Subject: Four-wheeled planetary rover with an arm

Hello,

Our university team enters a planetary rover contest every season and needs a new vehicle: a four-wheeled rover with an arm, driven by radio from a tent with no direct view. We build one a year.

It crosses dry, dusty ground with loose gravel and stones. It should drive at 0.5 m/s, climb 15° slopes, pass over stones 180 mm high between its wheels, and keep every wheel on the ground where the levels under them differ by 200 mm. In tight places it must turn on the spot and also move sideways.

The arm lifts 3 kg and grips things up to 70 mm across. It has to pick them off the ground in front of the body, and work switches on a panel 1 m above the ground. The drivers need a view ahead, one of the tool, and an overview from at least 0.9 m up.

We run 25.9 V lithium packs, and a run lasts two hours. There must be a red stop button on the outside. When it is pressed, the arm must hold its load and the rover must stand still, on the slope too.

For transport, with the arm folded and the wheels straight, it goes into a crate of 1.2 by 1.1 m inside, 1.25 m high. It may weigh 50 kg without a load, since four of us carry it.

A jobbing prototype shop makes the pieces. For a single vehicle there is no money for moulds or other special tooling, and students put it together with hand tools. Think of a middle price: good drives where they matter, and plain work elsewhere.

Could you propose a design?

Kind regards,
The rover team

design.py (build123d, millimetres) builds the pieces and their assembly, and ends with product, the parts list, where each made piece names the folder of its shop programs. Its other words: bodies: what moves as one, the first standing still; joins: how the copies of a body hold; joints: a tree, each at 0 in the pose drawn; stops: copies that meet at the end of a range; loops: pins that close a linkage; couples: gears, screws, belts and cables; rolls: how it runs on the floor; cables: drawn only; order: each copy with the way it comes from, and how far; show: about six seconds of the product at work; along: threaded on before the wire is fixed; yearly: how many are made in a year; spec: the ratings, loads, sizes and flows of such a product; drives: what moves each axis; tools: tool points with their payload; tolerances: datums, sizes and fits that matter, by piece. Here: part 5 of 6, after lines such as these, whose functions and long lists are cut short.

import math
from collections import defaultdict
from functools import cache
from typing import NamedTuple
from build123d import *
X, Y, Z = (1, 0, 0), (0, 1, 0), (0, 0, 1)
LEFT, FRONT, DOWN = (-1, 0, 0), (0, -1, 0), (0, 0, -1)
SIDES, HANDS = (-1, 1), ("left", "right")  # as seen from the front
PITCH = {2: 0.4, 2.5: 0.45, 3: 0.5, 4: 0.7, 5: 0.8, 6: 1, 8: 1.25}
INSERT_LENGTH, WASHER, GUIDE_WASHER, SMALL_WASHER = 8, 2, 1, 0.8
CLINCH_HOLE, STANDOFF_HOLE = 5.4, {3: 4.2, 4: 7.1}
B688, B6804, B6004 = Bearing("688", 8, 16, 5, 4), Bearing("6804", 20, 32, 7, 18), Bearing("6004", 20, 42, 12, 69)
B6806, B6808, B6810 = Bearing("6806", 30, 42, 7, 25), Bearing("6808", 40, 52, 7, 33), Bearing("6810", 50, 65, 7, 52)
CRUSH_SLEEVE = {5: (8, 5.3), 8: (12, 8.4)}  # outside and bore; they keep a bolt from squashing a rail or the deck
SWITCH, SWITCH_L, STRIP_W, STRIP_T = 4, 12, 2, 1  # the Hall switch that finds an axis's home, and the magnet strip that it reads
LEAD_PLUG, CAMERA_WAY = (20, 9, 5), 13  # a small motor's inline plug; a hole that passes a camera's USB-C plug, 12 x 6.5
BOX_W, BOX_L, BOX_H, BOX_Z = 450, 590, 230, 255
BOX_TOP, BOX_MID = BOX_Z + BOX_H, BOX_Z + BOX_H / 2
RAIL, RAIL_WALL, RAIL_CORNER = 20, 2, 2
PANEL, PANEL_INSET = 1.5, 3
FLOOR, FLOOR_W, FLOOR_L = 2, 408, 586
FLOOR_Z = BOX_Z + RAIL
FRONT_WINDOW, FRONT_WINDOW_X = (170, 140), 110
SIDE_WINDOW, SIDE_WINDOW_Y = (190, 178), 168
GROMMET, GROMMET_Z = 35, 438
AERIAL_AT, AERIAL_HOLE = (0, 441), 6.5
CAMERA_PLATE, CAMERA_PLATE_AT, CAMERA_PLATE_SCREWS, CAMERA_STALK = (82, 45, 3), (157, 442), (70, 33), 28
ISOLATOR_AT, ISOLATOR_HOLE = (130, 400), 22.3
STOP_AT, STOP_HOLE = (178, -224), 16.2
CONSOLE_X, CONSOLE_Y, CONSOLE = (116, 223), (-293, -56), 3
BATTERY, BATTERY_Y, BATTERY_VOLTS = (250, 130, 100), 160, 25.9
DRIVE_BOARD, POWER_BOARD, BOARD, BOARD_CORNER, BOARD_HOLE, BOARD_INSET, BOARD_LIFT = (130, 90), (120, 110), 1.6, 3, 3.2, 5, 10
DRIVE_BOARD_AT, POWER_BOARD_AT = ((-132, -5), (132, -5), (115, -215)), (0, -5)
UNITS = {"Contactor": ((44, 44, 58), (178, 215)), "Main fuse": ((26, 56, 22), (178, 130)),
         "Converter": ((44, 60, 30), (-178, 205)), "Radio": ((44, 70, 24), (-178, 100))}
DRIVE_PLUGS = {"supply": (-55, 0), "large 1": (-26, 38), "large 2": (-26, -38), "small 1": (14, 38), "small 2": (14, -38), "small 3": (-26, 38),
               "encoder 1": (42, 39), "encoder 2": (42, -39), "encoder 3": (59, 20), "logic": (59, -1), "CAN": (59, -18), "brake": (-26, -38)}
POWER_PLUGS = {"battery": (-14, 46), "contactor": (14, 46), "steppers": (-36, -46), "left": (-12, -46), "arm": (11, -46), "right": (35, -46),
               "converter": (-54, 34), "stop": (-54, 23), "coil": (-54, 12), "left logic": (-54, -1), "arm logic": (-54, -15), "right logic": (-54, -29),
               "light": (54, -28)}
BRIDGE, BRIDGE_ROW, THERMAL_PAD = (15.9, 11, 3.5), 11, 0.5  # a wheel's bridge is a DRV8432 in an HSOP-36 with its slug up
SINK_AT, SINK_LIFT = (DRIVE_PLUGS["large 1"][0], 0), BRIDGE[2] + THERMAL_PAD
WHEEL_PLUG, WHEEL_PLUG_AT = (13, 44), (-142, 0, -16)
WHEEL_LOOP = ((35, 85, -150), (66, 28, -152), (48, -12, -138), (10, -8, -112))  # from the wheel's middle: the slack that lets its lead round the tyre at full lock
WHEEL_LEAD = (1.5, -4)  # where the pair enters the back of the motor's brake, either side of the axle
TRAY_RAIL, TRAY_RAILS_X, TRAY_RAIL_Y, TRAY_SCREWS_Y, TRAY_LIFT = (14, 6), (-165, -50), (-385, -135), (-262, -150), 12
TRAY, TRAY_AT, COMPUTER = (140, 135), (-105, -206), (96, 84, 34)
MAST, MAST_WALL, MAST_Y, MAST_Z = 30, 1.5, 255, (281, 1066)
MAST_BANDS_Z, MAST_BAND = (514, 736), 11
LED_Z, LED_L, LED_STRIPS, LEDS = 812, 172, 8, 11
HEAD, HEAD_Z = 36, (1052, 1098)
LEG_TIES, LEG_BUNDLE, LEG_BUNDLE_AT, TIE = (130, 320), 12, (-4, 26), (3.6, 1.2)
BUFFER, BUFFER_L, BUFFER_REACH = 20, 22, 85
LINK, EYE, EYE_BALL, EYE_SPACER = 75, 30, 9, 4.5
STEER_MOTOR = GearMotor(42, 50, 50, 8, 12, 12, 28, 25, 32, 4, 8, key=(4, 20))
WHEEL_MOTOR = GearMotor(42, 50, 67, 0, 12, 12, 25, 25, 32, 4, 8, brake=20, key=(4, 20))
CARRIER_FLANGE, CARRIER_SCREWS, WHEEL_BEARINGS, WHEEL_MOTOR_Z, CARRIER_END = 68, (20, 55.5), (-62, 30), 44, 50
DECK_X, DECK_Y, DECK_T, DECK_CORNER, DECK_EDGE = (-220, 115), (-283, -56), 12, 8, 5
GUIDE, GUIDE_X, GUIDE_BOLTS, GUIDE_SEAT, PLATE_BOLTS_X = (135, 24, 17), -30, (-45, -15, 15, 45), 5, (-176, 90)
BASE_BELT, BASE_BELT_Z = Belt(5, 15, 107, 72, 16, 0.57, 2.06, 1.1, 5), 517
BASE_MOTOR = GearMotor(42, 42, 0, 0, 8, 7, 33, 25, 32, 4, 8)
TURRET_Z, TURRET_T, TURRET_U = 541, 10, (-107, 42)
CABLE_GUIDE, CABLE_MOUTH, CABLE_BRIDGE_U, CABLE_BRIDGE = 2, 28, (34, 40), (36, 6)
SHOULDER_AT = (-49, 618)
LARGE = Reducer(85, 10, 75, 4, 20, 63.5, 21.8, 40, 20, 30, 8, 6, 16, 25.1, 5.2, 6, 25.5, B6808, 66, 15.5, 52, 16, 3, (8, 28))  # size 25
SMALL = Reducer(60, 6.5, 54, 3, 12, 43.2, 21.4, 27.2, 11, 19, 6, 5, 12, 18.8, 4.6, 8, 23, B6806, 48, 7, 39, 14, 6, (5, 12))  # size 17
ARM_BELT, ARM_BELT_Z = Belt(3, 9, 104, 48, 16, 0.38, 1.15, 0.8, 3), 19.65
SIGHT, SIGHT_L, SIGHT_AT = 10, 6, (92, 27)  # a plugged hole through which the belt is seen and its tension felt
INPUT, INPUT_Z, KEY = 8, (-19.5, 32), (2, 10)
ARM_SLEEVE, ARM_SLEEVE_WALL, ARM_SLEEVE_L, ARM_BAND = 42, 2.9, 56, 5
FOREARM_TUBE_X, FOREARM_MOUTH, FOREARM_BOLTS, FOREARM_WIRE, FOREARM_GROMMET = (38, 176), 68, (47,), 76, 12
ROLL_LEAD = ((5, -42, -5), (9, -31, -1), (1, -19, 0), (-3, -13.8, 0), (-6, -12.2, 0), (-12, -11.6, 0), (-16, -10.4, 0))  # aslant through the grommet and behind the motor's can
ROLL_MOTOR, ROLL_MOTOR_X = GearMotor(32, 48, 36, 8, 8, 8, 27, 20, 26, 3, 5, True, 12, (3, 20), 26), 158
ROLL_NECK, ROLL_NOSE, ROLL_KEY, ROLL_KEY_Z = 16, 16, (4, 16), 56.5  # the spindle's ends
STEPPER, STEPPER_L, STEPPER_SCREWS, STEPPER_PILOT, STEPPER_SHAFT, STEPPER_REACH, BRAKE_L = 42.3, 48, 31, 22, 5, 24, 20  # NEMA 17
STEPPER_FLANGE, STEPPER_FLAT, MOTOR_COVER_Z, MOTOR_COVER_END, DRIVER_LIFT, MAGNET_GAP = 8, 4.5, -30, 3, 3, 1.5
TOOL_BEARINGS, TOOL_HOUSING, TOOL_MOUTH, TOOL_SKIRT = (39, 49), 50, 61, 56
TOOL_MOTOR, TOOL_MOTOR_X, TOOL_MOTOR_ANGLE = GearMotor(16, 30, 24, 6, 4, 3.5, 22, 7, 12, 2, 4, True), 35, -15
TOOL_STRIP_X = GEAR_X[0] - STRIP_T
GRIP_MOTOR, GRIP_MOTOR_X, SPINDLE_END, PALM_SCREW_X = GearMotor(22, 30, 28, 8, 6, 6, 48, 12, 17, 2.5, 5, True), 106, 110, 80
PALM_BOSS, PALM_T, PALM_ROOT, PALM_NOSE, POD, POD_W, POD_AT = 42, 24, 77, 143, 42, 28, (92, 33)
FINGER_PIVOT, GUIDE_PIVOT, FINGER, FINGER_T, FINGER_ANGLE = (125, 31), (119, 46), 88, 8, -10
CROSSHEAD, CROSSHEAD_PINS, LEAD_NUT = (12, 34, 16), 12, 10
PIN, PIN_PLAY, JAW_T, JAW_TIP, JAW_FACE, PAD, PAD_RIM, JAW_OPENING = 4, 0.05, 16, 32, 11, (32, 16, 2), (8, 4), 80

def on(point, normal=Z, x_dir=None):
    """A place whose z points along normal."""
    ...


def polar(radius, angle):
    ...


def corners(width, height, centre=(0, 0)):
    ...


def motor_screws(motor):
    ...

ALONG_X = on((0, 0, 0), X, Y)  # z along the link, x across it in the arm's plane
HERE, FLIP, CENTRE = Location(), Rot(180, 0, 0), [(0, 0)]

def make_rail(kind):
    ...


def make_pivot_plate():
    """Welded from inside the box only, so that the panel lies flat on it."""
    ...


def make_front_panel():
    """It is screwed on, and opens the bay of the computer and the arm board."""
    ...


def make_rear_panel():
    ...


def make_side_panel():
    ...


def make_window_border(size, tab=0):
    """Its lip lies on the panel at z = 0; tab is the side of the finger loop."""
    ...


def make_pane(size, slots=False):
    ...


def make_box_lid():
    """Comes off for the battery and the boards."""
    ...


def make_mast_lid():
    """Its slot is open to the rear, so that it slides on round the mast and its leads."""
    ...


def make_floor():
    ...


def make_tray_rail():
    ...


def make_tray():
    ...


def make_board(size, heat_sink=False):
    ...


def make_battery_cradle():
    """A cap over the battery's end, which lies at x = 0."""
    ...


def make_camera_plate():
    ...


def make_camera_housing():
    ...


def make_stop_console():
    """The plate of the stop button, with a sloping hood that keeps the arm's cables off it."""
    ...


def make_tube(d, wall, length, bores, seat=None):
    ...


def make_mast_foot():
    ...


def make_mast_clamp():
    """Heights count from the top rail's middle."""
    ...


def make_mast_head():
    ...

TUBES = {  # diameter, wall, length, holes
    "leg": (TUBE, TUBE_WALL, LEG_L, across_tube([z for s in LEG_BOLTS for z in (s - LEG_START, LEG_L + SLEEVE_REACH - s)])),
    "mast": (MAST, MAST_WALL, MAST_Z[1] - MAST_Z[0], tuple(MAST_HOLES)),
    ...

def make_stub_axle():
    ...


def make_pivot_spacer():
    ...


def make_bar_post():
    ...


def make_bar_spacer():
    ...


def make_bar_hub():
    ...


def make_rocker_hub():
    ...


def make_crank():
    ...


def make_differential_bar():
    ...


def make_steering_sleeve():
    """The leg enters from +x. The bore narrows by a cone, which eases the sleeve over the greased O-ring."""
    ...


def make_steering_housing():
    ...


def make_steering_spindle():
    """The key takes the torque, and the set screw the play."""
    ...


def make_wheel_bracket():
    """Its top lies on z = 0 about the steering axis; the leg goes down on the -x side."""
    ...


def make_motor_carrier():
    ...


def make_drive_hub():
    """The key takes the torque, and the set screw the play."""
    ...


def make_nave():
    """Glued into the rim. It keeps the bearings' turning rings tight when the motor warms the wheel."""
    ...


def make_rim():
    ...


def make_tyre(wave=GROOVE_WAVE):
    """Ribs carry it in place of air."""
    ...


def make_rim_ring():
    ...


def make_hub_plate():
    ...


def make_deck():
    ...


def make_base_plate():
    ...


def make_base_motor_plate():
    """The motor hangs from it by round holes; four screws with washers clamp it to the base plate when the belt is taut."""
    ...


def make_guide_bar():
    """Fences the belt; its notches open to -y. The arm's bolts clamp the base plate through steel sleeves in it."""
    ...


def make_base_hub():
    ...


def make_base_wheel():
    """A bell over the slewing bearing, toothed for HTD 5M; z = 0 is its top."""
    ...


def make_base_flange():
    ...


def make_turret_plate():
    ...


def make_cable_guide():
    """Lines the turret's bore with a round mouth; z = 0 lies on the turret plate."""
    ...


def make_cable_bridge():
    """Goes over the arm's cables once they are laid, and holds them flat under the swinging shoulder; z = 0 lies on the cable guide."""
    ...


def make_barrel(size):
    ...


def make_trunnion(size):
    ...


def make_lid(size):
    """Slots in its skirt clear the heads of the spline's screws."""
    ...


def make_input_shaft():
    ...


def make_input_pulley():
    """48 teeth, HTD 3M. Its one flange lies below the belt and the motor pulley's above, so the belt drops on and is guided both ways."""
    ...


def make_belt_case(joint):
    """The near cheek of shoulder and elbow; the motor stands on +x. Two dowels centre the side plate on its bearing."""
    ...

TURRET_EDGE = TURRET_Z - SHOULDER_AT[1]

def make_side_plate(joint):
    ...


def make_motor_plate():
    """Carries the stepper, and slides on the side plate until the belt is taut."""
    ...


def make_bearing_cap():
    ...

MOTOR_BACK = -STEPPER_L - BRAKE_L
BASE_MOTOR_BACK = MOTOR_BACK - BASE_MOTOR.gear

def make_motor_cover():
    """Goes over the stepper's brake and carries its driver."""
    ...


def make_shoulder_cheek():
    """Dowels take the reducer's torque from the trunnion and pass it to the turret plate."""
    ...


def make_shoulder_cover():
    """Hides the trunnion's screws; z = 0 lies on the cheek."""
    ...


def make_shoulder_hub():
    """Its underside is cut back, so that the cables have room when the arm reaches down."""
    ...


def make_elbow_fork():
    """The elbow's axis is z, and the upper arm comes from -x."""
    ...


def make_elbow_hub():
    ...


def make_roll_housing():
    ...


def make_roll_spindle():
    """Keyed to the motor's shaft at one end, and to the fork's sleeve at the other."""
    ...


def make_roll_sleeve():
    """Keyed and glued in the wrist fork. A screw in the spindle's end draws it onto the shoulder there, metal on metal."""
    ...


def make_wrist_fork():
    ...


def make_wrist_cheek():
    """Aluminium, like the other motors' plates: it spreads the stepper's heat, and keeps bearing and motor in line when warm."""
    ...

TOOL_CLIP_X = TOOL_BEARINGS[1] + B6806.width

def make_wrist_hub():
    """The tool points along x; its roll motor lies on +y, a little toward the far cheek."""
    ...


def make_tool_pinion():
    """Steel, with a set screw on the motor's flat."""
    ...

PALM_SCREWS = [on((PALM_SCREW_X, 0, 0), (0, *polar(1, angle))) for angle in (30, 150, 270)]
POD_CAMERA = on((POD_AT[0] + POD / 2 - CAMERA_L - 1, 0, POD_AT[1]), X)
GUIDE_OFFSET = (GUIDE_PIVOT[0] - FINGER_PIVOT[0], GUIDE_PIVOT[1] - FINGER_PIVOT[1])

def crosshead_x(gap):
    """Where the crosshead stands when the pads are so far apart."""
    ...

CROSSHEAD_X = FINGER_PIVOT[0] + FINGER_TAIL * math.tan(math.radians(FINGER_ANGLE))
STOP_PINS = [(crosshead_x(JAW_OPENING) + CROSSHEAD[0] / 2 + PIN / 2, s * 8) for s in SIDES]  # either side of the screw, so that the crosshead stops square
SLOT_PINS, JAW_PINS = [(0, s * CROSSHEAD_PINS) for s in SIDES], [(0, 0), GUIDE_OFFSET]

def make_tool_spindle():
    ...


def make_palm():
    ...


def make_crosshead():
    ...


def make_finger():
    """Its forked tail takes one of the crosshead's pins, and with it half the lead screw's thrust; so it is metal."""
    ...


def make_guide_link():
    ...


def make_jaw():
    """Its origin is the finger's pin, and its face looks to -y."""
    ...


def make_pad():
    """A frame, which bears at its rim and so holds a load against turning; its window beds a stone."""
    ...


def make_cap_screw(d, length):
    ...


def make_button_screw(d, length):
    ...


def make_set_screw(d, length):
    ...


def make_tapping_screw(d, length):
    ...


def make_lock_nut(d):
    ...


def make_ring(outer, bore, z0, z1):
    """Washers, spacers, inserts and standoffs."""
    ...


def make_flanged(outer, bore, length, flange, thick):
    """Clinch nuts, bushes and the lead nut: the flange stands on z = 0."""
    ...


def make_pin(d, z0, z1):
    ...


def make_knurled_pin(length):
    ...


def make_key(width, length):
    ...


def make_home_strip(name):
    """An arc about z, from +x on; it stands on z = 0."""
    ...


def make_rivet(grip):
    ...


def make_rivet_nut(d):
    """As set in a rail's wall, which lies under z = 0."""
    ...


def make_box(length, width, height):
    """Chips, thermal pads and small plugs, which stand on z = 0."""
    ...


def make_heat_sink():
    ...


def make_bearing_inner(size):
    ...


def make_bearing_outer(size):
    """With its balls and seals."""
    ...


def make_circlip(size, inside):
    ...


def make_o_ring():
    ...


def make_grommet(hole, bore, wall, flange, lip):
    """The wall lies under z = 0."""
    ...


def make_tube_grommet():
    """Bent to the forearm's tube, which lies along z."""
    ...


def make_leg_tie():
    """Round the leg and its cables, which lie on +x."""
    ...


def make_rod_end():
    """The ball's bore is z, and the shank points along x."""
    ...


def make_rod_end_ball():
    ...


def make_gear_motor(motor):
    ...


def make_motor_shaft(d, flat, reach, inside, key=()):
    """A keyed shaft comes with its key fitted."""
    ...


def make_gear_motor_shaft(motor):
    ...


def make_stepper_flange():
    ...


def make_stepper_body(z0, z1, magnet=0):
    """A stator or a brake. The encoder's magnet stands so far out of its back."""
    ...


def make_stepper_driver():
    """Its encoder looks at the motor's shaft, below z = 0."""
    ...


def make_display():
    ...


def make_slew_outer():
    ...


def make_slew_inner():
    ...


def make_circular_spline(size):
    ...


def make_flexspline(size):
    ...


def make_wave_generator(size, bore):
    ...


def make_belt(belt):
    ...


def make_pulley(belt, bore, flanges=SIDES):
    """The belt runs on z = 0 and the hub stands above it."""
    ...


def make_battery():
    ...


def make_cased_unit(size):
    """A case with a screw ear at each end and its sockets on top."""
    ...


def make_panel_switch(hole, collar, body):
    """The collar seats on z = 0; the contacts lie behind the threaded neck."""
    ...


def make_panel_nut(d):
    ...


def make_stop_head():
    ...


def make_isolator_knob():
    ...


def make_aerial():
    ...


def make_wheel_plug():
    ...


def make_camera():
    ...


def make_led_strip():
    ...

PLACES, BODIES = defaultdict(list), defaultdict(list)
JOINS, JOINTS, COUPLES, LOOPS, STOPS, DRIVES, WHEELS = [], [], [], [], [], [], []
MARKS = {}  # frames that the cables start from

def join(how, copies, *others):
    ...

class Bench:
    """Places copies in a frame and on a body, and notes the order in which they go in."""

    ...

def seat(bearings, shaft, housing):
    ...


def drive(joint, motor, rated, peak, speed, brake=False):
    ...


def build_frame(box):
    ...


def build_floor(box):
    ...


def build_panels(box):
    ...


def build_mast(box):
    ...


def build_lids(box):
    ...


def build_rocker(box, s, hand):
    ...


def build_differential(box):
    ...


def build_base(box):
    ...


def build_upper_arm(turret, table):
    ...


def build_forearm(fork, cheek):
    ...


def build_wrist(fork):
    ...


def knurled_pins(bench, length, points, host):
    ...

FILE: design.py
def build_gripper(tool, wrist_hub):
    shaft = tool.aside(ALONG_X)
    spindle = shaft.put("Tool spindle")
    face = shaft.at(Pos(0, 0, GRIP_MOTOR_X))
    motor = face.step([face.place("Grip motor"), face.place("Grip screw", body="grip screw")], DOWN, 125)
    shaft.screws("Cap", 2.5, 8, SPINDLE_END, motor_screws(GRIP_MOTOR))
    seat([shaft.bearing(B6806, z, "palm", "hand", come, 115) for z, come in zip(TOOL_BEARINGS, (DOWN, Z))], spindle, wrist_hub)
    tool.fit("tool spindle", shaft, X, 40)
    tool.at(ALONG_X).put("Circlip 42", Pos(0, 0, TOOL_CLIP_X), travel=105, body="hand")
    shell = tool.aside()
    palm = shell.put("Palm")
    shell.at(ALONG_X).home_strip("Tool strip", TOOL_STRIP_X, palm)
    tool.fit("palm", shell, X, 120)
    for frame in PALM_SCREWS:
        tool.at(frame).screws("Cap", 3, 8, B6806.bore / 2 + 4.5)
    join("glue", tool.at(POD_CAMERA).put("Camera"), palm)
    slide = tool.aside(Pos(CROSSHEAD_X, 0), "crosshead")
    crosshead = slide.put("Crosshead")
    join("glue", nut := slide.at(ALONG_X).put("Grip nut", Pos(0, 0, CROSSHEAD[0] / 2 - 2)), crosshead)
    knurled_pins(slide, CROSSHEAD[2], SLOT_PINS, crosshead)
    tool.fit("crosshead", slide, X, 45)
    pads, swing = [], Rot(0, 0, FINGER_ANGLE)
    for side, name in zip((HERE, FLIP), ("upper", "lower")):
        half, finger, guide, jaw = tool.at(side), f"{name} finger", f"{name} guide link", f"{name} jaw"
        root, stay = half.at(Pos(*FINGER_PIVOT) * swing, finger), half.at(Pos(*GUIDE_PIVOT) * swing, guide)
        root.put("Finger", come=Y, travel=50)
        stay.put("Guide link", come=Y)
        knurled_pins(half, PALM_T, [FINGER_PIVOT, GUIDE_PIVOT], palm)
        tip = root.at(Pos(FINGER, 0) * swing.inverse(), jaw)
        shell = tip.aside()
        cheek = shell.put("Jaw")
        pads.append(shell.put("Jaw pad", on((JAW_TIP - PAD[0] / 2 - 1, -JAW_FACE, 0), FRONT, X), FRONT))
        join("glue", pads[-1], cheek)
        tip.fit(jaw, shell, X)
        knurled_pins(tip, JAW_T, JAW_PINS, cheek)
        root.hinge(finger, "palm", finger)
        stay.hinge(guide, "palm", guide)
        tip.hinge(jaw, finger, jaw)
        LOOPS.extend([{"between": [jaw, guide], "at": tip.point(*GUIDE_OFFSET), "axis": tip.way(Z)},
                      {"type": "slot", "between": [finger, "crosshead"], "at": half.point(CROSSHEAD_X, CROSSHEAD_PINS), "axis": half.way(Z), "along": root.way(Y)}])
    stops = knurled_pins(tool, PALM_T, STOP_PINS, palm)
    shut, wide = (round(crosshead_x(gap) - CROSSHEAD_X, 2) for gap in (0, JAW_OPENING))
    slide.hinge("jaws", "palm", "crosshead", (shut, wide), X, type="slide")
    face.hinge("grip screw", "palm", "grip screw")
    STOPS.extend([{"joint": "jaws", "at": shut, "between": pads}, *({"joint": "jaws", "at": wide, "between": [crosshead, stop]} for stop in stops)])
    COUPLES.append({"follows": "grip screw", "drive": "jaws", "ratio": -360 / PITCH[GRIP_MOTOR.shaft], "between": [motor[1], nut], "unit": True})
    drive("jaws", motor, 500, 700, 1.4)
    MARKS["palm"] = tool
    return {"on": palm, "at": tool.point(FINGER_PIVOT[0] + FINGER + JAW_TIP - PAD[0] / 2), "payload_kg": 3}


BOX = Bench("box")
build_frame(BOX)
build_floor(BOX)
build_panels(BOX)
for _side, _hand in zip(SIDES, HANDS):
    build_rocker(BOX, _side, _hand)
build_differential(BOX)
TOOL = build_gripper(*build_wrist(build_forearm(*build_upper_arm(*build_base(BOX)))))
build_mast(BOX)
build_lids(BOX)


# ---------------------------------------------------------------- Cables

CABLES = []
RED_WIRE, BLACK_WIRE, GREEN_WIRE, VIOLET_WIRE, GREY_WIRE = (f"{colour} plastic" for colour in ("#a3201c", "#17171a", "#3f8f3a", "#4a2560", "#a9a9a4"))
BOARD_TOP = FLOOR_Z + BOARD_LIFT + BOARD


def via(bench, *points, body=None):
    return [(body or bench.body, [round(k, 2) for k in bench.point(*point)]) for point in points]


def cable(d, finish, *runs):
    """Lays a cable smoothly through the points of its runs."""
    points = [point for run in runs for point in run]
    legs = [(Vector(b) - Vector(a)).normalized() for (_, a), (_, b) in zip(points, points[1:])]
    ways = [(a + b).normalized() for a, b in zip([legs[0], *legs], [*legs, legs[-1]])]
    CABLES.append({"d": d, "finish": finish, "through": [[body, at, [round(k, 3) for k in way]] for (body, at), way in zip(points, ways)]})


def rise(x, y, z, height=28):
    """The end of a cable that leaves a socket upward."""
    return via(BOX, (x, y, z), (x, y, z + height))


def power_plug(name, shift=0):
    return rise(POWER_BOARD_AT[0] + POWER_PLUGS[name][0] + shift, POWER_BOARD_AT[1] + POWER_PLUGS[name][1], BOARD_TOP)


def drive_plug(board, name, shift=0):
    return rise(DRIVE_BOARD_AT[board][0] + DRIVE_PLUGS[name][0] + shift, DRIVE_BOARD_AT[board][1] + DRIVE_PLUGS[name][1], BOARD_TOP + 2)


def unit_plug(name, end, shift=0):
    (size, (x, y)), floor = (UNITS[name], FLOOR) if name in UNITS else ((COMPUTER, TRAY_AT), TRAY_LIFT + TRAY_RAIL[1] + PANEL)
    return rise(x + shift, y + end * (size[1] / 2 - 9), FLOOR_Z + floor + size[2] + 6, 22)


def driver_plug(joint, shift=0, side=-1):
    return via(MARKS[f"{joint} driver"], (shift, side * 16.5, DRIVER_LIFT + BOARD + 7), (shift, side * 16.5, 32))


def plug_end(mark, end, shift=0):
    return via(MARKS[f"{mark} plug"], *((end * (LEAD_PLUG[0] / 2 + x), shift, 0) for x in (0, 6)))


def switch_lead(joint, *points):
    """From the back of a home switch: straight out, or through points in its frame."""
    return via(MARKS[f"{joint} switch"], (0, 0, SWITCH_L), *(points or [(0, 0, SWITCH_L + 6)]))


def link_up(d, finish, start, end, *between):
    """A cable inside the box; without points between, it arches from socket to socket."""
    a, b = Vector(start[-1][1]), Vector(end[-1][1])
    crown = (a + b) / 2 + Vector(0, 0, 15 + (a - b).length / 8)
    cable(d, finish, start, via(BOX, *(between or [tuple(crown)])), end[::-1])


def lay_box_cables():
    pack = FLOOR_Z + FLOOR + BATTERY[2] + 8
    isolator = [via(BOX, *((ISOLATOR_AT[0] + s * 5, BOX_L / 2 + PANEL - y, ISOLATOR_AT[1]) for y in (45, 70))) for s in SIDES]
    link_up(6, RED_WIRE, rise(6, BATTERY_Y, pack, 20), unit_plug("Main fuse", -1), (45, 135, 428), (150, 112, 395))
    link_up(6, RED_WIRE, unit_plug("Main fuse", 1), isolator[0], (165, 160, 385), (130, 190, 408))
    link_up(6, RED_WIRE, isolator[1], power_plug("battery", 4), (110, 150, 412), (10, 70, 390))
    link_up(6, BLACK_WIRE, rise(-6, BATTERY_Y, pack, 20), power_plug("battery", -4), (-10, 125, 430), (-18, 60, 385))
    for s in SIDES:
        link_up(6, RED_WIRE, power_plug("contactor", 4 * s), unit_plug("Contactor", -1, 7 * s), (70 + 8 * s, 65, 385), (165 + 8 * s, 160, 400))
    link_up(4, BLACK_WIRE, power_plug("coil"), unit_plug("Contactor", 1), (0, 20, 410), (160, 170, 430), (180, 220, 395))
    for s, colour in zip(SIDES, (RED_WIRE, BLACK_WIRE)):
        button = via(BOX, *((STOP_AT[0] + 4 * s, STOP_AT[1], BOX_TOP + CONSOLE - z) for z in (34, 55)))
        link_up(2, colour, power_plug("stop", 1.5 * s), button, (20, -70, 375 - 2 * s), (150, -200, 400 - 2 * s))
    link_up(4, RED_WIRE, power_plug("converter"), unit_plug("Converter", -1, 7), (-95, 45, 365), (-160, 140, 365))
    link_up(4, BLACK_WIRE, unit_plug("Converter", 1), unit_plug("Radio", 1))
    link_up(4, BLACK_WIRE, unit_plug("Converter", -1, -7), unit_plug("Computer", -1, -32), (-186, 100, 385), (-184, -190, 385))
    link_up(5, GREY_WIRE, unit_plug("Radio", -1, -7), unit_plug("Computer", 1, -32), (-178, 20, 365), (-155, -125, 375))
    link_up(3, BLACK_WIRE, unit_plug("Radio", -1, 7), via(BOX, *((AERIAL_AT[0], y - BOX_L / 2, AERIAL_AT[1]) for y in (8.5, 35))), (-130, 10, 400), (-20, -190, 436))
    for board, name in enumerate((*HANDS, "arm")):
        link_up(6, RED_WIRE, power_plug(name), drive_plug(board, "supply"))
        link_up(3, GREY_WIRE, power_plug(f"{name} logic"), drive_plug(board, "logic"))
    link_up(4, VIOLET_WIRE, unit_plug("Computer", 1, 32), drive_plug(0, "CAN", -2))
    link_up(4, VIOLET_WIRE, drive_plug(0, "CAN", 2), drive_plug(1, "CAN", -2))
    link_up(4, VIOLET_WIRE, drive_plug(1, "CAN", 2), drive_plug(2, "CAN"))
    link_up(5, BLACK_WIRE, power_plug("steppers", -3), driver_plug("base", -8), (-50, -90, 345), (-105, -135, 330))
    link_up(3, VIOLET_WIRE, unit_plug("Computer", 1, 10), driver_plug("base", 3), (-80, -150, 372), (-62, -128, 352), (-92, -118, 334))
    link_up(2, BLACK_WIRE, switch_lead("base"), driver_plug("base", 0, 1), (-45, -170, 430), (-85, -182, 352))
    eye = (CAMERA_PLATE_AT[0], -BOX_L / 2 - PANEL - CAMERA_STALK, CAMERA_PLATE_AT[1])
    link_up(2.5, GREY_WIRE, via(BOX, (eye[0], eye[1] - 4, eye[2] - 4), *((eye[0], eye[1] + y, eye[2]) for y in (6, 26, 36, 45))), unit_plug("Computer", -1, 32),
            (130, -262, 415), *((110 + x, -272 + k / 2, 355 + z) for k in range(16) for x, z in [polar(46 - k, 30 - 45 * k)]), (60, -256, 405), (-30, -250, 385))  # spare length, coiled
    head = via(BOX, *((0, MAST_Y + y, HEAD_Z[1] - 15) for y in (6, 24)))
    link_up(3, BLACK_WIRE, head, unit_plug("Computer", -1, 10), (6, MAST_Y + 34, 1050), (16, MAST_Y + 18, 990), (25, MAST_Y - 8, 840), (12, MAST_Y - 22, 770),
            (-38, 238, 664), (-22, 232, 590), (-20, 220, 480), (-60, 150, 445), (-70, -200, 400))
    link_up(4, VIOLET_WIRE, via(BOX, *((0, MAST_Y - MAST / 2 - 2.1, LED_Z - z) for z in (0, 30))), power_plug("light"),
            (-26, 234, 670), (10, 232, 560), (20, 215, 480), (45, 100, 430), (54, -10, 360))

def lay_corner_cables(s, end):
    name = f"{'rear' if s * end > 0 else 'front'} {HANDS[s > 0]}"
    leg, corner, board, channel = MARKS[f"{name} leg"], MARKS[f"{name} steering"], int(s > 0), 1 if s * end > 0 else 2

    def along_leg(across, lift):
        out = [(s * x, s * end * (7 + across), GROMMET_Z + lift) for x in (BOX_W / 2 - 25, BOX_W / 2 + 12)]
        aside, above = LEG_BUNDLE_AT
        return via(BOX, *out) + via(leg, *((aside + across, -end * (h + lift / 2), z) for h, z in ((46, 55), *((above, tie) for tie in LEG_TIES), (35, 380))))

    cable(4.5, BLACK_WIRE, drive_plug(board, f"small {channel}"), via(BOX, (s * 165, s * end * 25, 405)), along_leg(-2, 6),
          via(MARKS[f"{name} motor"], (50, 0, 88), (32, 0, 103), (16, 0, 104)))
    cable(2, BLACK_WIRE, switch_lead(f"{name} steering"), via(MARKS[f"{name} motor"], (38, 14, -16), (30, 29, 15), (26, 25, 60), (27, 12, 92), (22, 3, 103), (16, 0, 104)))
    link_up(3, BLACK_WIRE, drive_plug(board, f"encoder {channel}"), via(BOX, (s * 165, s * end * 25, 405), (s * 162, s * end * 27, 375)),
            (DRIVE_BOARD_AT[board][0] + 36, s * end * 33, 345))
    x, _, z = WHEEL_PLUG_AT
    back = WHEEL_MOTOR_Z - WHEEL_MOTOR.gear - WHEEL_MOTOR.can - WHEEL_MOTOR.brake
    for k, colour in zip(SIDES, (RED_WIRE, BLACK_WIRE)):
        cable(2.5, colour, drive_plug(board, f"large {channel}", 2.5 * k), via(BOX, (s * 170, s * end * (22 + 3 * k), 395)), along_leg(1.5 * k, -4),
              via(corner, (-48, -end * (22 + 1.5 * k), 82), (-98, 1.5 * k, 76), (x + 5, 1.5 * k, 50), (x, 1.5 * k, z + WHEEL_PLUG[1])))
        slack = [(1.5 * k - end * aside, up, out) for aside, up, out in WHEEL_LOOP]
        inside = [(k * WHEEL_LEAD[0], k * WHEEL_LEAD[1], back - out) for out in (6, 0)]
        cable(2.5, colour, via(corner, (x, 1.5 * k, z), (x, 1.5 * k, z - 15)), via(MARKS[f"{name} wheel"], *slack, *inside))


def lay_arm_cables():
    plane, upper, elbow, fore, wrist, hand, palm = (MARKS[name] for name in ("turret", "upper arm", "elbow", "forearm", "wrist", "hand", "palm"))
    axis, top = -SHOULDER_AT[0], TURRET_EDGE + TURRET_T
    lanes = ((-2, -9.5, -12.6), (6, -6, -8.5), (-8, -3.5, -4.4), (1, -1, -0.8), (-6, 5, 2.4), (6, 5, 6.6), (0, 9.5, 12), (-8, -9, -16.3))  # x and z in the bore, z under the bridge

    def through_base(k, start):
        """From a socket in the box, up the slewing bearing, over the guide's round mouth and flat under the bridge."""
        x, z, flat = lanes[k]
        level = top + CABLE_GUIDE + CABLE_BRIDGE[1] / 2
        below = via(plane, (axis + x, top - 130, z), (axis + x, top - 55, z), body="box")
        crown = (Vector(start[-1][1]) + Vector(below[0][1])) / 2
        bend = (axis + x, top - 10, z), (axis + 8 + x / 2, level + 1 - x / 2, (z + flat) / 2), (axis + 22, level + 1 - x / 4, flat)
        return start + via(BOX, tuple(crown)) + below + via(plane, *bend, *((axis + u, level, flat) for u in CABLE_BRIDGE_U))

    def round_the_case(k):
        """Under the shoulder's belt case and up past its end, beside the arm's swing."""
        return via(plane, (112, -64 - k, 14 + 3 * k), (140, -68, 32 + 5 * k), (160, -46, 44 + 7 * k), (162, -4, 48 + 12 * k))

    # The steppers' supply: base, shoulder and elbow in a chain, and the wrist by the green lead
    cable(5, BLACK_WIRE, through_base(6, driver_plug("base", -3)), round_the_case(2), via(plane, (160, -4, 122), (140, -30, 170), (114, -42, 180)), driver_plug("shoulder", -3)[::-1])
    cable(6, BLACK_WIRE, driver_plug("shoulder", 3), via(plane, (104, -20, 186), (118, 18, 160), (126, 44, 100), (140, 58, 70), (168, 60, 68)),
          via(plane, (222, 62, 76), (236, 98, 90), (200, 140, 125), (196, 176, 172), body="upper arm"), driver_plug("elbow", -7)[::-1])
    cable(5, GREEN_WIRE, through_base(5, power_plug("steppers", 3)), round_the_case(0), via(plane, (138, 40, 48), (164, 68, 58)),
          via(plane, (224, 68, 62), (304, 72, 64), (360, 118, 64), (371, 178, 66), body="upper arm"),
          via(plane, (342, 250, 68), (270, 277, 66), (204, 262, 66), body="forearm"), via(plane, (150, 222, 85), (100, 212, 108), body="wrist"), plug_end("supply", -1)[::-1])
    cable(4, GREEN_WIRE, plug_end("supply", 1), via(MARKS["wrist driver"], (15, -10, 20)), driver_plug("wrist", 6)[:1])

    # The steppers' bus: wrist, elbow, computer, base, shoulder. All that crosses the base's axis goes through the slewing bearing.
    cable(3, VIOLET_WIRE, driver_plug("wrist", -4), via(plane, (50, 242, 146), (80, 230, 100), body="wrist"),
          via(plane, (68, 204, 76), (102, 172, 70), (84, 128, 70), (128, 112, 70), (168, 140, 70), (160, 212, 60), (150, 246, 44), (215, 256, 46), (280, 250, 64), body="forearm"),
          via(elbow, (0, 0, 68), (-45, -14, 80), (-72, -16, 150), (-96, -6, 176)), driver_plug("elbow", 0)[::-1])
    cable(3, VIOLET_WIRE, through_base(4, driver_plug("base", 8)), round_the_case(1), via(plane, (146, 40, 70), (116, 68, 86)), plug_end("bus", -1)[::-1])
    cable(3, VIOLET_WIRE, plug_end("bus", 1), via(plane, (110, 10, 120), (106, 0, 168)), driver_plug("shoulder", -6, 1)[::-1])

    # Home switches, each to the nearest driver, but the tool roll's to its motor's inline plug
    cable(2, BLACK_WIRE, switch_lead("shoulder", (-3, 0, SWITCH_L + 1.8), (-10, 0, SWITCH_L + 1.8)),
          via(plane, (18, -60, -28), (14, -61, 15), (34, -60, 42), (86, -64, 46), (96, -62, 80), (76, -40, 150), (88, -14, 172)), driver_plug("shoulder", 6, 1)[::-1])
    cable(2, BLACK_WIRE, switch_lead("elbow"), via(elbow, (-46, -18, -46), (-78, -36, -25), (-88, -40, 25), (-112, -30, 80), (-132, 10, 160)), driver_plug("elbow", 0, 1)[::-1])
    for k, (joint, out) in enumerate((("wrist", (-58, 27, -44)), ("forearm roll", (-94, 20, -40)))):
        cable(2, BLACK_WIRE, switch_lead(joint), via(wrist, out, (-74 - 5 * k, 34, -20), (-74 - 5 * k, 34, 30), (-52, 10 + 4 * k, 85), (-30, -8, 136)),
              driver_plug("wrist", 3 - 6 * k, 1)[::-1])
    cable(2, BLACK_WIRE, switch_lead("tool roll", (3, 0, SWITCH_L + 1.5), (12, 0, SWITCH_L + 1.5)), via(hand, (35, -36, -22), (37, -24, -42), (20, -2, -43), (-10, 20, -46)), plug_end("tool", 1)[::-1])

    def along_arm(k):
        """Round the far cheek and behind the upper arm, across the axes of shoulder and elbow, where their swing takes no length."""
        z = -4 * k
        return (via(plane, (112 + 2 * k, -64, z - 10), (120 + 2 * k, -58, z - 44), (96, -48, z - 72), (50, -36, z - 78), (8, -22, z - 78))
                + via(upper, (-12, 6, z - 80), (25, 14, z - 80), (90, 6, z - 70), (170, 0, z - 28), (262, -10, z - 42), (330, -12, z - 50))
                + via(elbow, (-14, -6, z - 54)) + via(fore, (14, -16, z - 50)))

    cable(3, BLACK_WIRE, through_base(7, unit_plug("Computer", 1, 14)), along_arm(4)[:-3],  # the bus to elbow and wrist
          via(elbow, (-104, -36, -48), (-98, -52, -10), (-100, -52, 50), (-106, -44, 120), (-108, -22, 176)), driver_plug("elbow", 6)[::-1])

    def hanging(z):
        """The slack for wrist and tool hangs under the wrist."""
        return via(wrist, (-30, 60, z - 46)) + via(plane, (54, 150, z - 10), (40, 84, z), (20, 120, z), (24, 175, z - 25), body="wrist")

    # The small motors' flying leads end in inline plugs, which pass the holes on their way
    cable(4, VIOLET_WIRE, through_base(0, drive_plug(2, "small 3")), along_arm(0), via(fore, (34, -34, -47), (31, -49, -24)), plug_end("roll", -1)[::-1])
    for s, colour in zip(SIDES, (BLACK_WIRE, VIOLET_WIRE)):  # the winding's lead and the encoder's
        cable(2.5, colour, plug_end("roll", 1, 2 * s), via(fore, *((FOREARM_WIRE + x, y, z + 1.3 * s) for x, y, z in ROLL_LEAD)))
        cable(2, colour, plug_end("tool", 1, 2 * s), via(hand, *((x, y + s, z) for x, y, z in ((0, 38, -47), (31, 43, -44), (38, 47, -30), (28, 49, -20), (-5, 48, -19.5), (-31, 47, -15)))),
              via(MARKS["tool motor"], (0, s, -65), (0, s, -60)))  # it passes the cheek where that never swings
        coil = ((39, -38, -34), (36, -42, -16), (36, -37, -2), (36, -28, 0), (36, -19, 0), (36, -8, -9), (36, 5, -11), (36, 12, -1), (37, 7, 7))  # for the tool's roll
        cable(2, colour, plug_end("grip", 1, 2 * s), via(hand, *((x + s, y, z) for x, y, z in coil)), via(palm, (40, s, 0)))
    ends = (hanging(0) + plug_end("tool", -1)[::-1], via(wrist, (-20, -4, -52)) + plug_end("grip", -1)[::-1],
            hanging(-30) + via(hand, (0, 30, -58), (36, -10, -56), (56, -30, -28)) + via(palm, (60, 0, 35), (70, 0, POD_AT[1]), (90, 0, POD_AT[1])))
    starts = (drive_plug(2, "small 1"), drive_plug(2, "small 2"), unit_plug("Computer", -1, 21))
    for k, (start, end, colour) in enumerate(zip(starts, ends, (GREY_WIRE, VIOLET_WIRE, BLACK_WIRE))):
        over = via(fore, (90, -36, -22 - 4 * k), (150, -44, -4 * k)) + via(wrist, (-90, -42, -14 - 4 * k), (-60, -20, -50 - 3 * k))  # free to wind as the forearm rolls
        cable((4, 4, 3)[k], colour, through_base(1 + k, start), along_arm(1 + k), over, end)
    for k in (1, 2, 3):
        link_up(3, BLACK_WIRE, drive_plug(2, f"encoder {k}"), drive_plug(2, f"small {k}", 4))
    link_up(2, BLACK_WIRE, drive_plug(2, "brake"), drive_plug(2, "small 3", -4))

    for joint in ("base", "shoulder", "elbow", "wrist"):
        for x, z in ((10, -26), (-10, -14)):  # motor and brake
            cable(2.5, BLACK_WIRE, via(MARKS[f"{joint} driver"], (x, 20, 8), (x, 29, 8), (x, 39, z / 2 + 4), (x, 29, z), (x, STEPPER / 2, z)))


lay_box_cables()
for _side, _end in corners(2, 2):
    lay_corner_cables(_side, _end)
lay_arm_cables()


if __name__ == "__main__":
    assembly = Compound(children=[
        *[at * make_rail("side") for at in PLACES["Side rail"]],  # Side rail
        *[at * make_rail("top") for at in PLACES["Top rail"]],  # Top rail
        *[at * make_rail("front") for at in PLACES["Front rail"]],  # Front rail
        *[at * make_rail("end") for at in PLACES["End rail"]],  # End rail
        *[at * make_rail("mast") for at in PLACES["Mast rail"]],  # Mast rail
        *[at * make_rail("cross") for at in PLACES["Cross beam"]],  # Cross beam
        *[at * make_rail("pivot") for at in PLACES["Pivot beam"]],  # Pivot beam
        *[at * make_rail("deck") for at in PLACES["Deck beam"]],  # Deck beam
        *[at * make_rail("post") for at in PLACES["Post"]],  # Post
        *[at * make_pivot_plate() for at in PLACES["Pivot plate"]],  # Pivot plate
        *[at * make_motor_plate() for at in PLACES["Motor plate"]],  # Motor plate
        *[at * make_tube(*TUBES["mast"]) for at in PLACES["Mast"]],  # Mast
        *[at * make_tube(*TUBES["leg"]) for at in PLACES["Leg"]],  # Leg
        *[at * make_stub_axle() for at in PLACES["Stub axle"]],  # Stub axle
        *[at * make_pivot_spacer() for at in PLACES["Pivot spacer"]],  # Pivot spacer
        *[at * make_bar_post() for at in PLACES["Bar post"]],  # Bar post
        *[at * make_bar_hub() for at in PLACES["Bar hub"]],  # Bar hub
        *[at * make_bar_spacer() for at in PLACES["Bar spacer"]],  # Bar spacer
        *[at * make_crank() for at in PLACES["Crank"]],  # Crank
        *[at * make_differential_bar() for at in PLACES["Differential bar"]],  # Differential bar
        *[at * make_steering_housing() for at in PLACES["Steering housing"]],  # Steering housing
        *[at * make_steering_spindle() for at in PLACES["Steering spindle"]],  # Steering spindle
        *[at * make_nave() for at in PLACES["Nave"]],  # Nave
        *[at * make_drive_hub() for at in PLACES["Drive hub"]],  # Drive hub
        *[at * make_hub_plate() for at in PLACES["Hub plate"]],  # Hub plate
        *[at * make_base_plate() for at in PLACES["Base plate"]],  # Base plate
        *[at * make_base_motor_plate() for at in PLACES["Base motor plate"]],  # Base motor plate
        *[at * make_base_hub() for at in PLACES["Base hub"]],  # Base hub
        *[at * make_turret_plate() for at in PLACES["Turret plate"]],  # Turret plate
        *[at * make_side_plate("shoulder") for at in PLACES["Shoulder side plate"]],  # Shoulder side plate
        *[at * make_barrel(LARGE) for at in PLACES["Large barrel"]],  # Large barrel
        *[at * make_barrel(SMALL) for at in PLACES["Small barrel"]],  # Small barrel
        *[at * make_trunnion(LARGE) for at in PLACES["Large trunnion"]],  # Large trunnion
        *[at * make_trunnion(SMALL) for at in PLACES["Small trunnion"]],  # Small trunnion
        *[at * make_lid(LARGE) for at in PLACES["Large lid"]],  # Large lid
        *[at * make_lid(SMALL) for at in PLACES["Small lid"]],  # Small lid
        *[at * make_tube(*TUBES["upper arm"]) for at in PLACES["Upper arm tube"]],  # Upper arm tube
        *[at * make_tube(*TUBES["sleeve"]) for at in PLACES["Arm sleeve"]],  # Arm sleeve
        *[at * make_tube(*TUBES["forearm"]) for at in PLACES["Forearm tube"]],  # Forearm tube
        *[at * make_roll_housing() for at in PLACES["Roll housing"]],  # Roll housing
        *[at * make_roll_spindle() for at in PLACES["Roll spindle"]],  # Roll spindle
        *[at * make_roll_sleeve() for at in PLACES["Roll sleeve"]],  # Roll sleeve
        *[at * make_tool_spindle() for at in PLACES["Tool spindle"]],  # Tool spindle
        *[at * make_motor_carrier() for at in PLACES["Motor carrier"]],  # Motor carrier
        *[at * make_side_plate("elbow") for at in PLACES["Elbow side plate"]],  # Elbow side plate
        *[at * make_tray_rail() for at in PLACES["Tray rail"]],  # Tray rail
        *[at * make_input_shaft() for at in PLACES["Input shaft"]],  # Input shaft
        *[at * make_front_panel() for at in PLACES["Front panel"]],  # Front panel
        *[at * make_rear_panel() for at in PLACES["Rear panel"]],  # Rear panel
        *[at * make_side_panel() for at in PLACES["Side panel"]],  # Side panel
        *[at * make_box_lid() for at in PLACES["Box lid"]],  # Box lid
        *[at * make_mast_lid() for at in PLACES["Mast lid"]],  # Mast lid
        *[at * make_floor() for at in PLACES["Floor"]],  # Floor
        *[at * make_tray() for at in PLACES["Tray"]],  # Tray
        *[at * make_wheel_bracket() for at in PLACES["Wheel bracket"]],  # Wheel bracket
        *[at * make_pane(FRONT_WINDOW) for at in PLACES["Front pane"]],  # Front pane
        *[at * make_pane(FRONT_WINDOW, True) for at in PLACES["Slotted pane"]],  # Slotted pane
        *[at * make_pane(SIDE_WINDOW) for at in PLACES["Side pane"]],  # Side pane
        *[at * make_deck() for at in PLACES["Deck"]],  # Deck
        *[at * make_pad() for at in PLACES["Jaw pad"]],  # Jaw pad
        *[at * make_board(DRIVE_BOARD, True) for at in PLACES["Drive board"]],  # Drive board
        *[at * make_board(DRIVE_BOARD) for at in PLACES["Arm board"]],  # Arm board
        *[at * make_board(POWER_BOARD) for at in PLACES["Power board"]],  # Power board
        *[at * make_window_border(FRONT_WINDOW, 1) for at in PLACES["Left front border"]],  # Left front border
        *[at * make_window_border(FRONT_WINDOW, -1) for at in PLACES["Right front border"]],  # Right front border
        *[at * make_window_border(SIDE_WINDOW) for at in PLACES["Side border"]],  # Side border
        *[at * make_camera_plate() for at in PLACES["Camera plate"]],  # Camera plate
        *[at * make_rim_ring() for at in PLACES["Rim ring"]],  # Rim ring
        *[at * make_base_flange() for at in PLACES["Base flange"]],  # Base flange
        *[at * make_guide_bar() for at in PLACES["Guide bar"]],  # Guide bar
        *[at * make_mast_foot() for at in PLACES["Mast foot"]],  # Mast foot
        *[at * make_stop_console() for at in PLACES["Stop console"]],  # Stop console
        *[at * make_rocker_hub() for at in PLACES["Rocker hub"]],  # Rocker hub
        *[at * make_steering_sleeve() for at in PLACES["Steering sleeve"]],  # Steering sleeve
        *[at * make_rim() for at in PLACES["Rim"]],  # Rim
        *[at * make_elbow_fork() for at in PLACES["Elbow fork"]],  # Elbow fork
        *[at * make_elbow_hub() for at in PLACES["Elbow hub"]],  # Elbow hub
        *[at * make_wrist_fork() for at in PLACES["Wrist fork"]],  # Wrist fork
        *[at * make_wrist_cheek() for at in PLACES["Wrist cheek"]],  # Wrist cheek
        *[at * make_input_pulley() for at in PLACES["Input pulley"]],  # Input pulley
        *[at * make_tyre() for at in PLACES["Tyre"]],  # Tyre
        *[at * make_tyre(0) for at in PLACES["Straight tyre"]],  # Straight tyre
        *[at * make_camera_housing() for at in PLACES["Camera housing"]],  # Camera housing
        *[at * make_mast_head() for at in PLACES["Mast head"]],  # Mast head
        *[at * make_battery_cradle() for at in PLACES["Battery cradle"]],  # Battery cradle
        *[at * make_cable_guide() for at in PLACES["Cable guide"]],  # Cable guide
        *[at * make_cable_bridge() for at in PLACES["Cable bridge"]],  # Cable bridge
        *[at * make_shoulder_hub() for at in PLACES["Shoulder hub"]],  # Shoulder hub
        *[at * make_shoulder_cover() for at in PLACES["Shoulder cover"]],  # Shoulder cover
        *[at * make_base_wheel() for at in PLACES["Base wheel"]],  # Base wheel
        *[at * make_shoulder_cheek() for at in PLACES["Shoulder cheek"]],  # Shoulder cheek
        *[at * make_mast_clamp() for at in PLACES["Mast clamp"]],  # Mast clamp
        *[at * make_wrist_hub() for at in PLACES["Wrist hub"]],  # Wrist hub
        *[at * make_tool_pinion() for at in PLACES["Tool pinion"]],  # Tool pinion
        *[at * make_palm() for at in PLACES["Palm"]],  # Palm
        *[at * make_crosshead() for at in PLACES["Crosshead"]],  # Crosshead
        *[at * make_finger() for at in PLACES["Finger"]],  # Finger
        *[at * make_guide_link() for at in PLACES["Guide link"]],  # Guide link
        *[at * make_jaw() for at in PLACES["Jaw"]],  # Jaw
        *[at * make_belt_case("shoulder") for at in PLACES["Shoulder belt case"]],  # Shoulder belt case
        *[at * make_belt_case("elbow") for at in PLACES["Elbow belt case"]],  # Elbow belt case
        *[at * make_bearing_cap() for at in PLACES["Shoulder cap"]],  # Shoulder cap
        *[at * make_bearing_cap() for at in PLACES["Elbow cap"]],  # Elbow cap
        *[at * make_motor_cover() for at in PLACES["Shoulder motor cover"]],  # Shoulder motor cover
        *[at * make_motor_cover() for at in PLACES["Motor cover"]],  # Motor cover
        *[at * make_gear_motor(WHEEL_MOTOR) for at in PLACES["Wheel motor"]],  # Wheel motor
        *[at * make_gear_motor_shaft(WHEEL_MOTOR) for at in PLACES["Wheel motor shaft"]],  # Wheel motor shaft
        *[at * make_gear_motor(STEER_MOTOR) for at in PLACES["Steering motor"]],  # Steering motor
        *[at * make_gear_motor_shaft(STEER_MOTOR) for at in PLACES["Steering motor shaft"]],  # Steering motor shaft
        *[at * make_gear_motor(ROLL_MOTOR) for at in PLACES["Roll motor"]],  # Roll motor
        *[at * make_gear_motor_shaft(ROLL_MOTOR) for at in PLACES["Roll motor shaft"]],  # Roll motor shaft
        *[at * make_gear_motor(TOOL_MOTOR) for at in PLACES["Tool motor"]],  # Tool motor
        *[at * make_gear_motor_shaft(TOOL_MOTOR) for at in PLACES["Tool motor shaft"]],  # Tool motor shaft
        *[at * make_gear_motor(GRIP_MOTOR) for at in PLACES["Grip motor"]],  # Grip motor
        *[at * make_gear_motor_shaft(GRIP_MOTOR) for at in PLACES["Grip screw"]],  # Grip screw
        *[at * make_flanged(LEAD_NUT, GRIP_MOTOR.shaft, CROSSHEAD[0] - 2, LEAD_NUT + 2, 2) for at in PLACES["Grip nut"]],  # Grip nut
        *[at * make_gear_motor(BASE_MOTOR) for at in PLACES["Base gearbox"]],  # Base gearbox
        *[at * make_gear_motor_shaft(BASE_MOTOR) for at in PLACES["Base motor shaft"]],  # Base motor shaft
        *[at * make_stepper_body(BASE_MOTOR_BACK, -BASE_MOTOR.gear, DRIVER_LIFT - MAGNET_GAP) for at in PLACES["Base motor"]],  # Base motor
        *[at * make_stepper_flange() for at in PLACES["Stepper flange"]],  # Stepper flange
        *[at * make_stepper_body(-STEPPER_L, -STEPPER_FLANGE) for at in PLACES["Stepper stator"]],  # Stepper stator
        *[at * make_motor_shaft(STEPPER_SHAFT, STEPPER_FLAT, STEPPER_REACH, STEPPER_FLANGE) for at in PLACES["Stepper shaft"]],  # Stepper shaft
        *[at * make_stepper_body(MOTOR_BACK, -STEPPER_L, MOTOR_COVER_END + DRIVER_LIFT - MAGNET_GAP) for at in PLACES["Stepper brake"]],  # Stepper brake
        *[at * make_stepper_driver() for at in PLACES["Stepper driver"]],  # Stepper driver
        *[at * make_display() for at in PLACES["Driver display"]],  # Driver display
        *[at * make_circular_spline(LARGE) for at in PLACES["Large circular spline"]],  # Large circular spline
        *[at * make_flexspline(LARGE) for at in PLACES["Large flexspline"]],  # Large flexspline
        *[at * make_wave_generator(LARGE, INPUT) for at in PLACES["Large wave generator"]],  # Large wave generator
        *[at * make_circular_spline(SMALL) for at in PLACES["Small circular spline"]],  # Small circular spline
        *[at * make_flexspline(SMALL) for at in PLACES["Small flexspline"]],  # Small flexspline
        *[at * make_wave_generator(SMALL, INPUT) for at in PLACES["Small wave generator"]],  # Small wave generator
        *[at * make_wave_generator(SMALL, STEPPER_SHAFT) for at in PLACES["Wrist wave generator"]],  # Wrist wave generator
        *[at * make_slew_outer() for at in PLACES["Slewing outer ring"]],  # Slewing outer ring
        *[at * make_slew_inner() for at in PLACES["Slewing inner ring"]],  # Slewing inner ring
        *[at * make_pulley(ARM_BELT, STEPPER_SHAFT, (1,)) for at in PLACES["Motor pulley"]],  # Motor pulley
        *[at * make_pulley(BASE_BELT, BASE_MOTOR.shaft) for at in PLACES["Base pulley"]],  # Base pulley
        *[at * make_belt(ARM_BELT) for at in PLACES["Arm belt"]],  # Arm belt
        *[at * make_belt(BASE_BELT) for at in PLACES["Base belt"]],  # Base belt
        *[at * make_rod_end() for at in PLACES["Rod end"]],  # Rod end
        *[at * make_rod_end_ball() for at in PLACES["Rod end ball"]],  # Rod end ball
        *[at * make_pin(SIGHT, 0, SIGHT_L) for at in PLACES["Sight plug"]],  # Sight plug
        *[at * make_pin(SIGHT, 0, SIGHT_L) for at in PLACES["Cheek plug"]],  # Cheek plug
        *[at * make_ring(BUFFER, 6.2, 0, BUFFER_L) for at in PLACES["Buffer"]],  # Buffer
        *[at * make_knurled_pin(JAW_T) for at in PLACES["Short pin"]],  # Short pin
        *[at * make_knurled_pin(PALM_T) for at in PLACES["Long pin"]],  # Long pin
        *[at * make_ring(24, 8.4, 0, WASHER) for at in PLACES["Large washer"]],  # Large washer
        *[at * make_ring(9, 6.2, 0, EYE_SPACER) for at in PLACES["Rod end spacer"]],  # Rod end spacer
        *[at * make_ring(*CRUSH_SLEEVE[5], 0, RAIL - RAIL_WALL) for at in PLACES["Crush sleeve M5"]],  # Crush sleeve M5
        *[at * make_ring(*CRUSH_SLEEVE[5], 0, DECK_T) for at in PLACES["Deck sleeve"]],  # Deck sleeve
        *[at * make_ring(*CRUSH_SLEEVE[5], 0, GUIDE_SEAT) for at in PLACES["Guide sleeve"]],  # Guide sleeve
        *[at * make_ring(*CRUSH_SLEEVE[8], 0, RAIL - RAIL_WALL) for at in PLACES["Crush sleeve M8"]],  # Crush sleeve M8
        *[at * make_ring(6, 3.2, 0, DRIVER_LIFT) for at in PLACES["Driver spacer"]],  # Driver spacer
        *[at * make_ring(6, 3.2, 0, SINK_LIFT) for at in PLACES["Sink spacer"]],  # Sink spacer
        *[at * make_box(*BRIDGE) for at in PLACES["Wheel bridge"]],  # Wheel bridge
        *[at * make_box(*BRIDGE[:2], THERMAL_PAD) for at in PLACES["Thermal pad"]],  # Thermal pad
        *[at * make_heat_sink() for at in PLACES["Heat sink"]],  # Heat sink
        *[at * make_pin(SWITCH, 0, SWITCH_L) for at in PLACES["Home switch"]],  # Home switch
        *[at * make_home_strip("Steering strip") for at in PLACES["Steering strip"]],  # Steering strip
        *[at * make_home_strip("Roll strip") for at in PLACES["Roll strip"]],  # Roll strip
        *[at * make_home_strip("Base strip") for at in PLACES["Base strip"]],  # Base strip
        *[at * make_home_strip("Large strip") for at in PLACES["Large strip"]],  # Large strip
        *[at * make_home_strip("Small strip") for at in PLACES["Small strip"]],  # Small strip
        *[at * make_home_strip("Tool strip") for at in PLACES["Tool strip"]],  # Tool strip
        *[at * make_key(*KEY) for at in PLACES["Key"]],  # Key
        *[at * make_key(*ROLL_KEY) for at in PLACES["Roll key"]],  # Roll key
        *[at * make_rivet(PANEL + RAIL_WALL) for at in PLACES["Panel rivet"]],  # Panel rivet
        *[at * make_rivet(FLOOR + RAIL_WALL) for at in PLACES["Floor rivet"]],  # Floor rivet
        *[at * make_rivet_nut(4) for at in PLACES["Rivet nut M4"]],  # Rivet nut M4
        *[at * make_rivet_nut(5) for at in PLACES["Rivet nut M5"]],  # Rivet nut M5
        *[at * make_wheel_plug() for at in PLACES["Wheel plug"]],  # Wheel plug
        *[at * make_box(*LEAD_PLUG) for at in PLACES["Lead plug"]],  # Lead plug
        *[at * make_box(*LEAD_PLUG) for at in PLACES["Bus plug"]],  # Bus plug
        *[at * make_box(*LEAD_PLUG) for at in PLACES["Supply plug"]],  # Supply plug
        *[at * make_circlip(42, True) for at in PLACES["Circlip 42"]],  # Circlip 42
        *[at * make_circlip(32, True) for at in PLACES["Circlip 32"]],  # Circlip 32
        *[at * make_circlip(50, False) for at in PLACES["Circlip 50"]],  # Circlip 50
        *[at * make_circlip(8, False) for at in PLACES["Circlip 8"]],  # Circlip 8
        *[at * make_grommet(GROMMET, 28, PANEL, 42, 2.4) for at in PLACES["Grommet"]],  # Grommet
        *[at * make_tube_grommet() for at in PLACES["Tube grommet"]],  # Tube grommet
        *[at * make_leg_tie() for at in PLACES["Leg tie"]],  # Leg tie
        *[at * make_ring(MAST + 2, MAST, 0, MAST_BAND) for at in PLACES["Mast band"]],  # Mast band
        *[at * make_ring(ARM_SLEEVE + 2, ARM_SLEEVE, 0, ARM_BAND) for at in PLACES["Arm band"]],  # Arm band
        *[at * make_led_strip() for at in PLACES["LED strip"]],  # LED strip
        *[at * make_battery() for at in PLACES["Battery"]],  # Battery
        *[at * make_cased_unit(UNITS["Contactor"][0]) for at in PLACES["Contactor"]],  # Contactor
        *[at * make_cased_unit(UNITS["Main fuse"][0]) for at in PLACES["Main fuse"]],  # Main fuse
        *[at * make_cased_unit(UNITS["Converter"][0]) for at in PLACES["Converter"]],  # Converter
        *[at * make_cased_unit(UNITS["Radio"][0]) for at in PLACES["Radio"]],  # Radio
        *[at * make_cased_unit(COMPUTER) for at in PLACES["Computer"]],  # Computer
        *[at * make_camera() for at in PLACES["Camera"]],  # Camera
        *[at * make_aerial() for at in PLACES["Aerial"]],  # Aerial
        *[at * make_panel_nut(6.35) for at in PLACES["Aerial nut"]],  # Aerial nut
        *[at * make_panel_switch(16, 20, 34) for at in PLACES["Stop button"]],  # Stop button
        *[at * make_stop_head() for at in PLACES["Stop button head"]],  # Stop button head
        *[at * make_panel_nut(16) for at in PLACES["Stop button nut"]],  # Stop button nut
        *[at * make_panel_switch(22, 32, 45) for at in PLACES["Isolator"]],  # Isolator
        *[at * make_isolator_knob() for at in PLACES["Isolator knob"]],  # Isolator knob
        *[at * make_panel_nut(22) for at in PLACES["Isolator nut"]],  # Isolator nut
        *[at * make_o_ring() for at in PLACES["O-ring"]],  # O-ring
        *[at * make_pin(6, -35, 0) for at in PLACES["Link stud"]],  # Link stud
        *[at * make_bearing_inner(B688) for at in PLACES["Bearing 688 inner"]],  # Bearing 688 inner
        *[at * make_bearing_outer(B688) for at in PLACES["Bearing 688 outer"]],  # Bearing 688 outer
        *[at * make_bearing_inner(B6804) for at in PLACES["Bearing 6804 inner"]],  # Bearing 6804 inner
        *[at * make_bearing_outer(B6804) for at in PLACES["Bearing 6804 outer"]],  # Bearing 6804 outer
        *[at * make_bearing_inner(B6004) for at in PLACES["Bearing 6004 inner"]],  # Bearing 6004 inner

        *[at * make_bearing_outer(B6004) for at in PLACES["Bearing 6004 outer"]],  # Bearing 6004 outer
        *[at * make_bearing_inner(B6806) for at in PLACES["Bearing 6806 inner"]],  # Bearing 6806 inner
        *[at * make_bearing_outer(B6806) for at in PLACES["Bearing 6806 outer"]],  # Bearing 6806 outer
        *[at * make_bearing_inner(B6808) for at in PLACES["Bearing 6808 inner"]],  # Bearing 6808 inner
        *[at * make_bearing_outer(B6808) for at in PLACES["Bearing 6808 outer"]],  # Bearing 6808 outer
        *[at * make_bearing_inner(B6810) for at in PLACES["Bearing 6810 inner"]],  # Bearing 6810 inner
        *[at * make_bearing_outer(B6810) for at in PLACES["Bearing 6810 outer"]],  # Bearing 6810 outer
        *[at * make_flanged(CLINCH_HOLE, 4, 0.9, 7.9, 2) for at in PLACES["Clinch nut M4"]],  # Clinch nut M4
        *[at * make_ring(STANDOFF_HOLE[3], 3, 0, 10) for at in PLACES["Standoff M3x10"]],  # Standoff M3x10
        *[at * make_ring(STANDOFF_HOLE[4], 4, 0, 12) for at in PLACES["Standoff M4x12"]],  # Standoff M4x12
        *[at * make_pin(4, 0, 16) for at in PLACES["Dowel 4x16"]],  # Dowel 4x16
        *[at * make_pin(5, 0, 12) for at in PLACES["Dowel 5x12"]],  # Dowel 5x12
        *[at * make_pin(6, 0, 24) for at in PLACES["Dowel 6x24"]],  # Dowel 6x24
        *[at * make_pin(8, 0, 28) for at in PLACES["Dowel 8x28"]],  # Dowel 8x28
        *[at * make_cap_screw(3, 8) for at in PLACES["Cap screw M3x8"]],  # Cap screw M3x8
        *[at * make_button_screw(4, 8) for at in PLACES["Button screw M4x8"]],  # Button screw M4x8
        *[at * make_cap_screw(4, 10) for at in PLACES["Cap screw M4x10"]],  # Cap screw M4x10
        *[at * make_cap_screw(4, 14) for at in PLACES["Cap screw M4x14"]],  # Cap screw M4x14
        *[at * make_tapping_screw(2.9, 9.5) for at in PLACES["Tapping screw 2.9x9.5"]],  # Tapping screw 2.9x9.5
        *[at * make_tapping_screw(2.9, 16) for at in PLACES["Tapping screw 2.9x16"]],  # Tapping screw 2.9x16
        *[at * make_button_screw(6, 16) for at in PLACES["Button screw M6x16"]],  # Button screw M6x16
        *[at * make_button_screw(6, 30) for at in PLACES["Button screw M6x30"]],  # Button screw M6x30
        *[at * make_ring(6, 5, -INSERT_LENGTH, 0) for at in PLACES["Insert M5x8"]],  # Insert M5x8
        *[at * make_button_screw(5, 12) for at in PLACES["Button screw M5x12"]],  # Button screw M5x12
        *[at * make_button_screw(4, 12) for at in PLACES["Button screw M4x12"]],  # Button screw M4x12
        *[at * make_set_screw(6, 12) for at in PLACES["Set screw M6x12"]],  # Set screw M6x12
        *[at * make_button_screw(5, 16) for at in PLACES["Button screw M5x16"]],  # Button screw M5x16
        *[at * make_set_screw(6, 10) for at in PLACES["Set screw M6x10"]],  # Set screw M6x10
        *[at * make_button_screw(4, 10) for at in PLACES["Button screw M4x10"]],  # Button screw M4x10
        *[at * make_cap_screw(4, 16) for at in PLACES["Cap screw M4x16"]],  # Cap screw M4x16
        *[at * make_button_screw(5, 50) for at in PLACES["Button screw M5x50"]],  # Button screw M5x50
        *[at * make_lock_nut(5) for at in PLACES["Lock nut M5"]],  # Lock nut M5
        *[at * make_button_screw(8, 16) for at in PLACES["Button screw M8x16"]],  # Button screw M8x16
        *[at * make_cap_screw(8, 80) for at in PLACES["Cap screw M8x80"]],  # Cap screw M8x80
        *[at * make_lock_nut(8) for at in PLACES["Lock nut M8"]],  # Lock nut M8
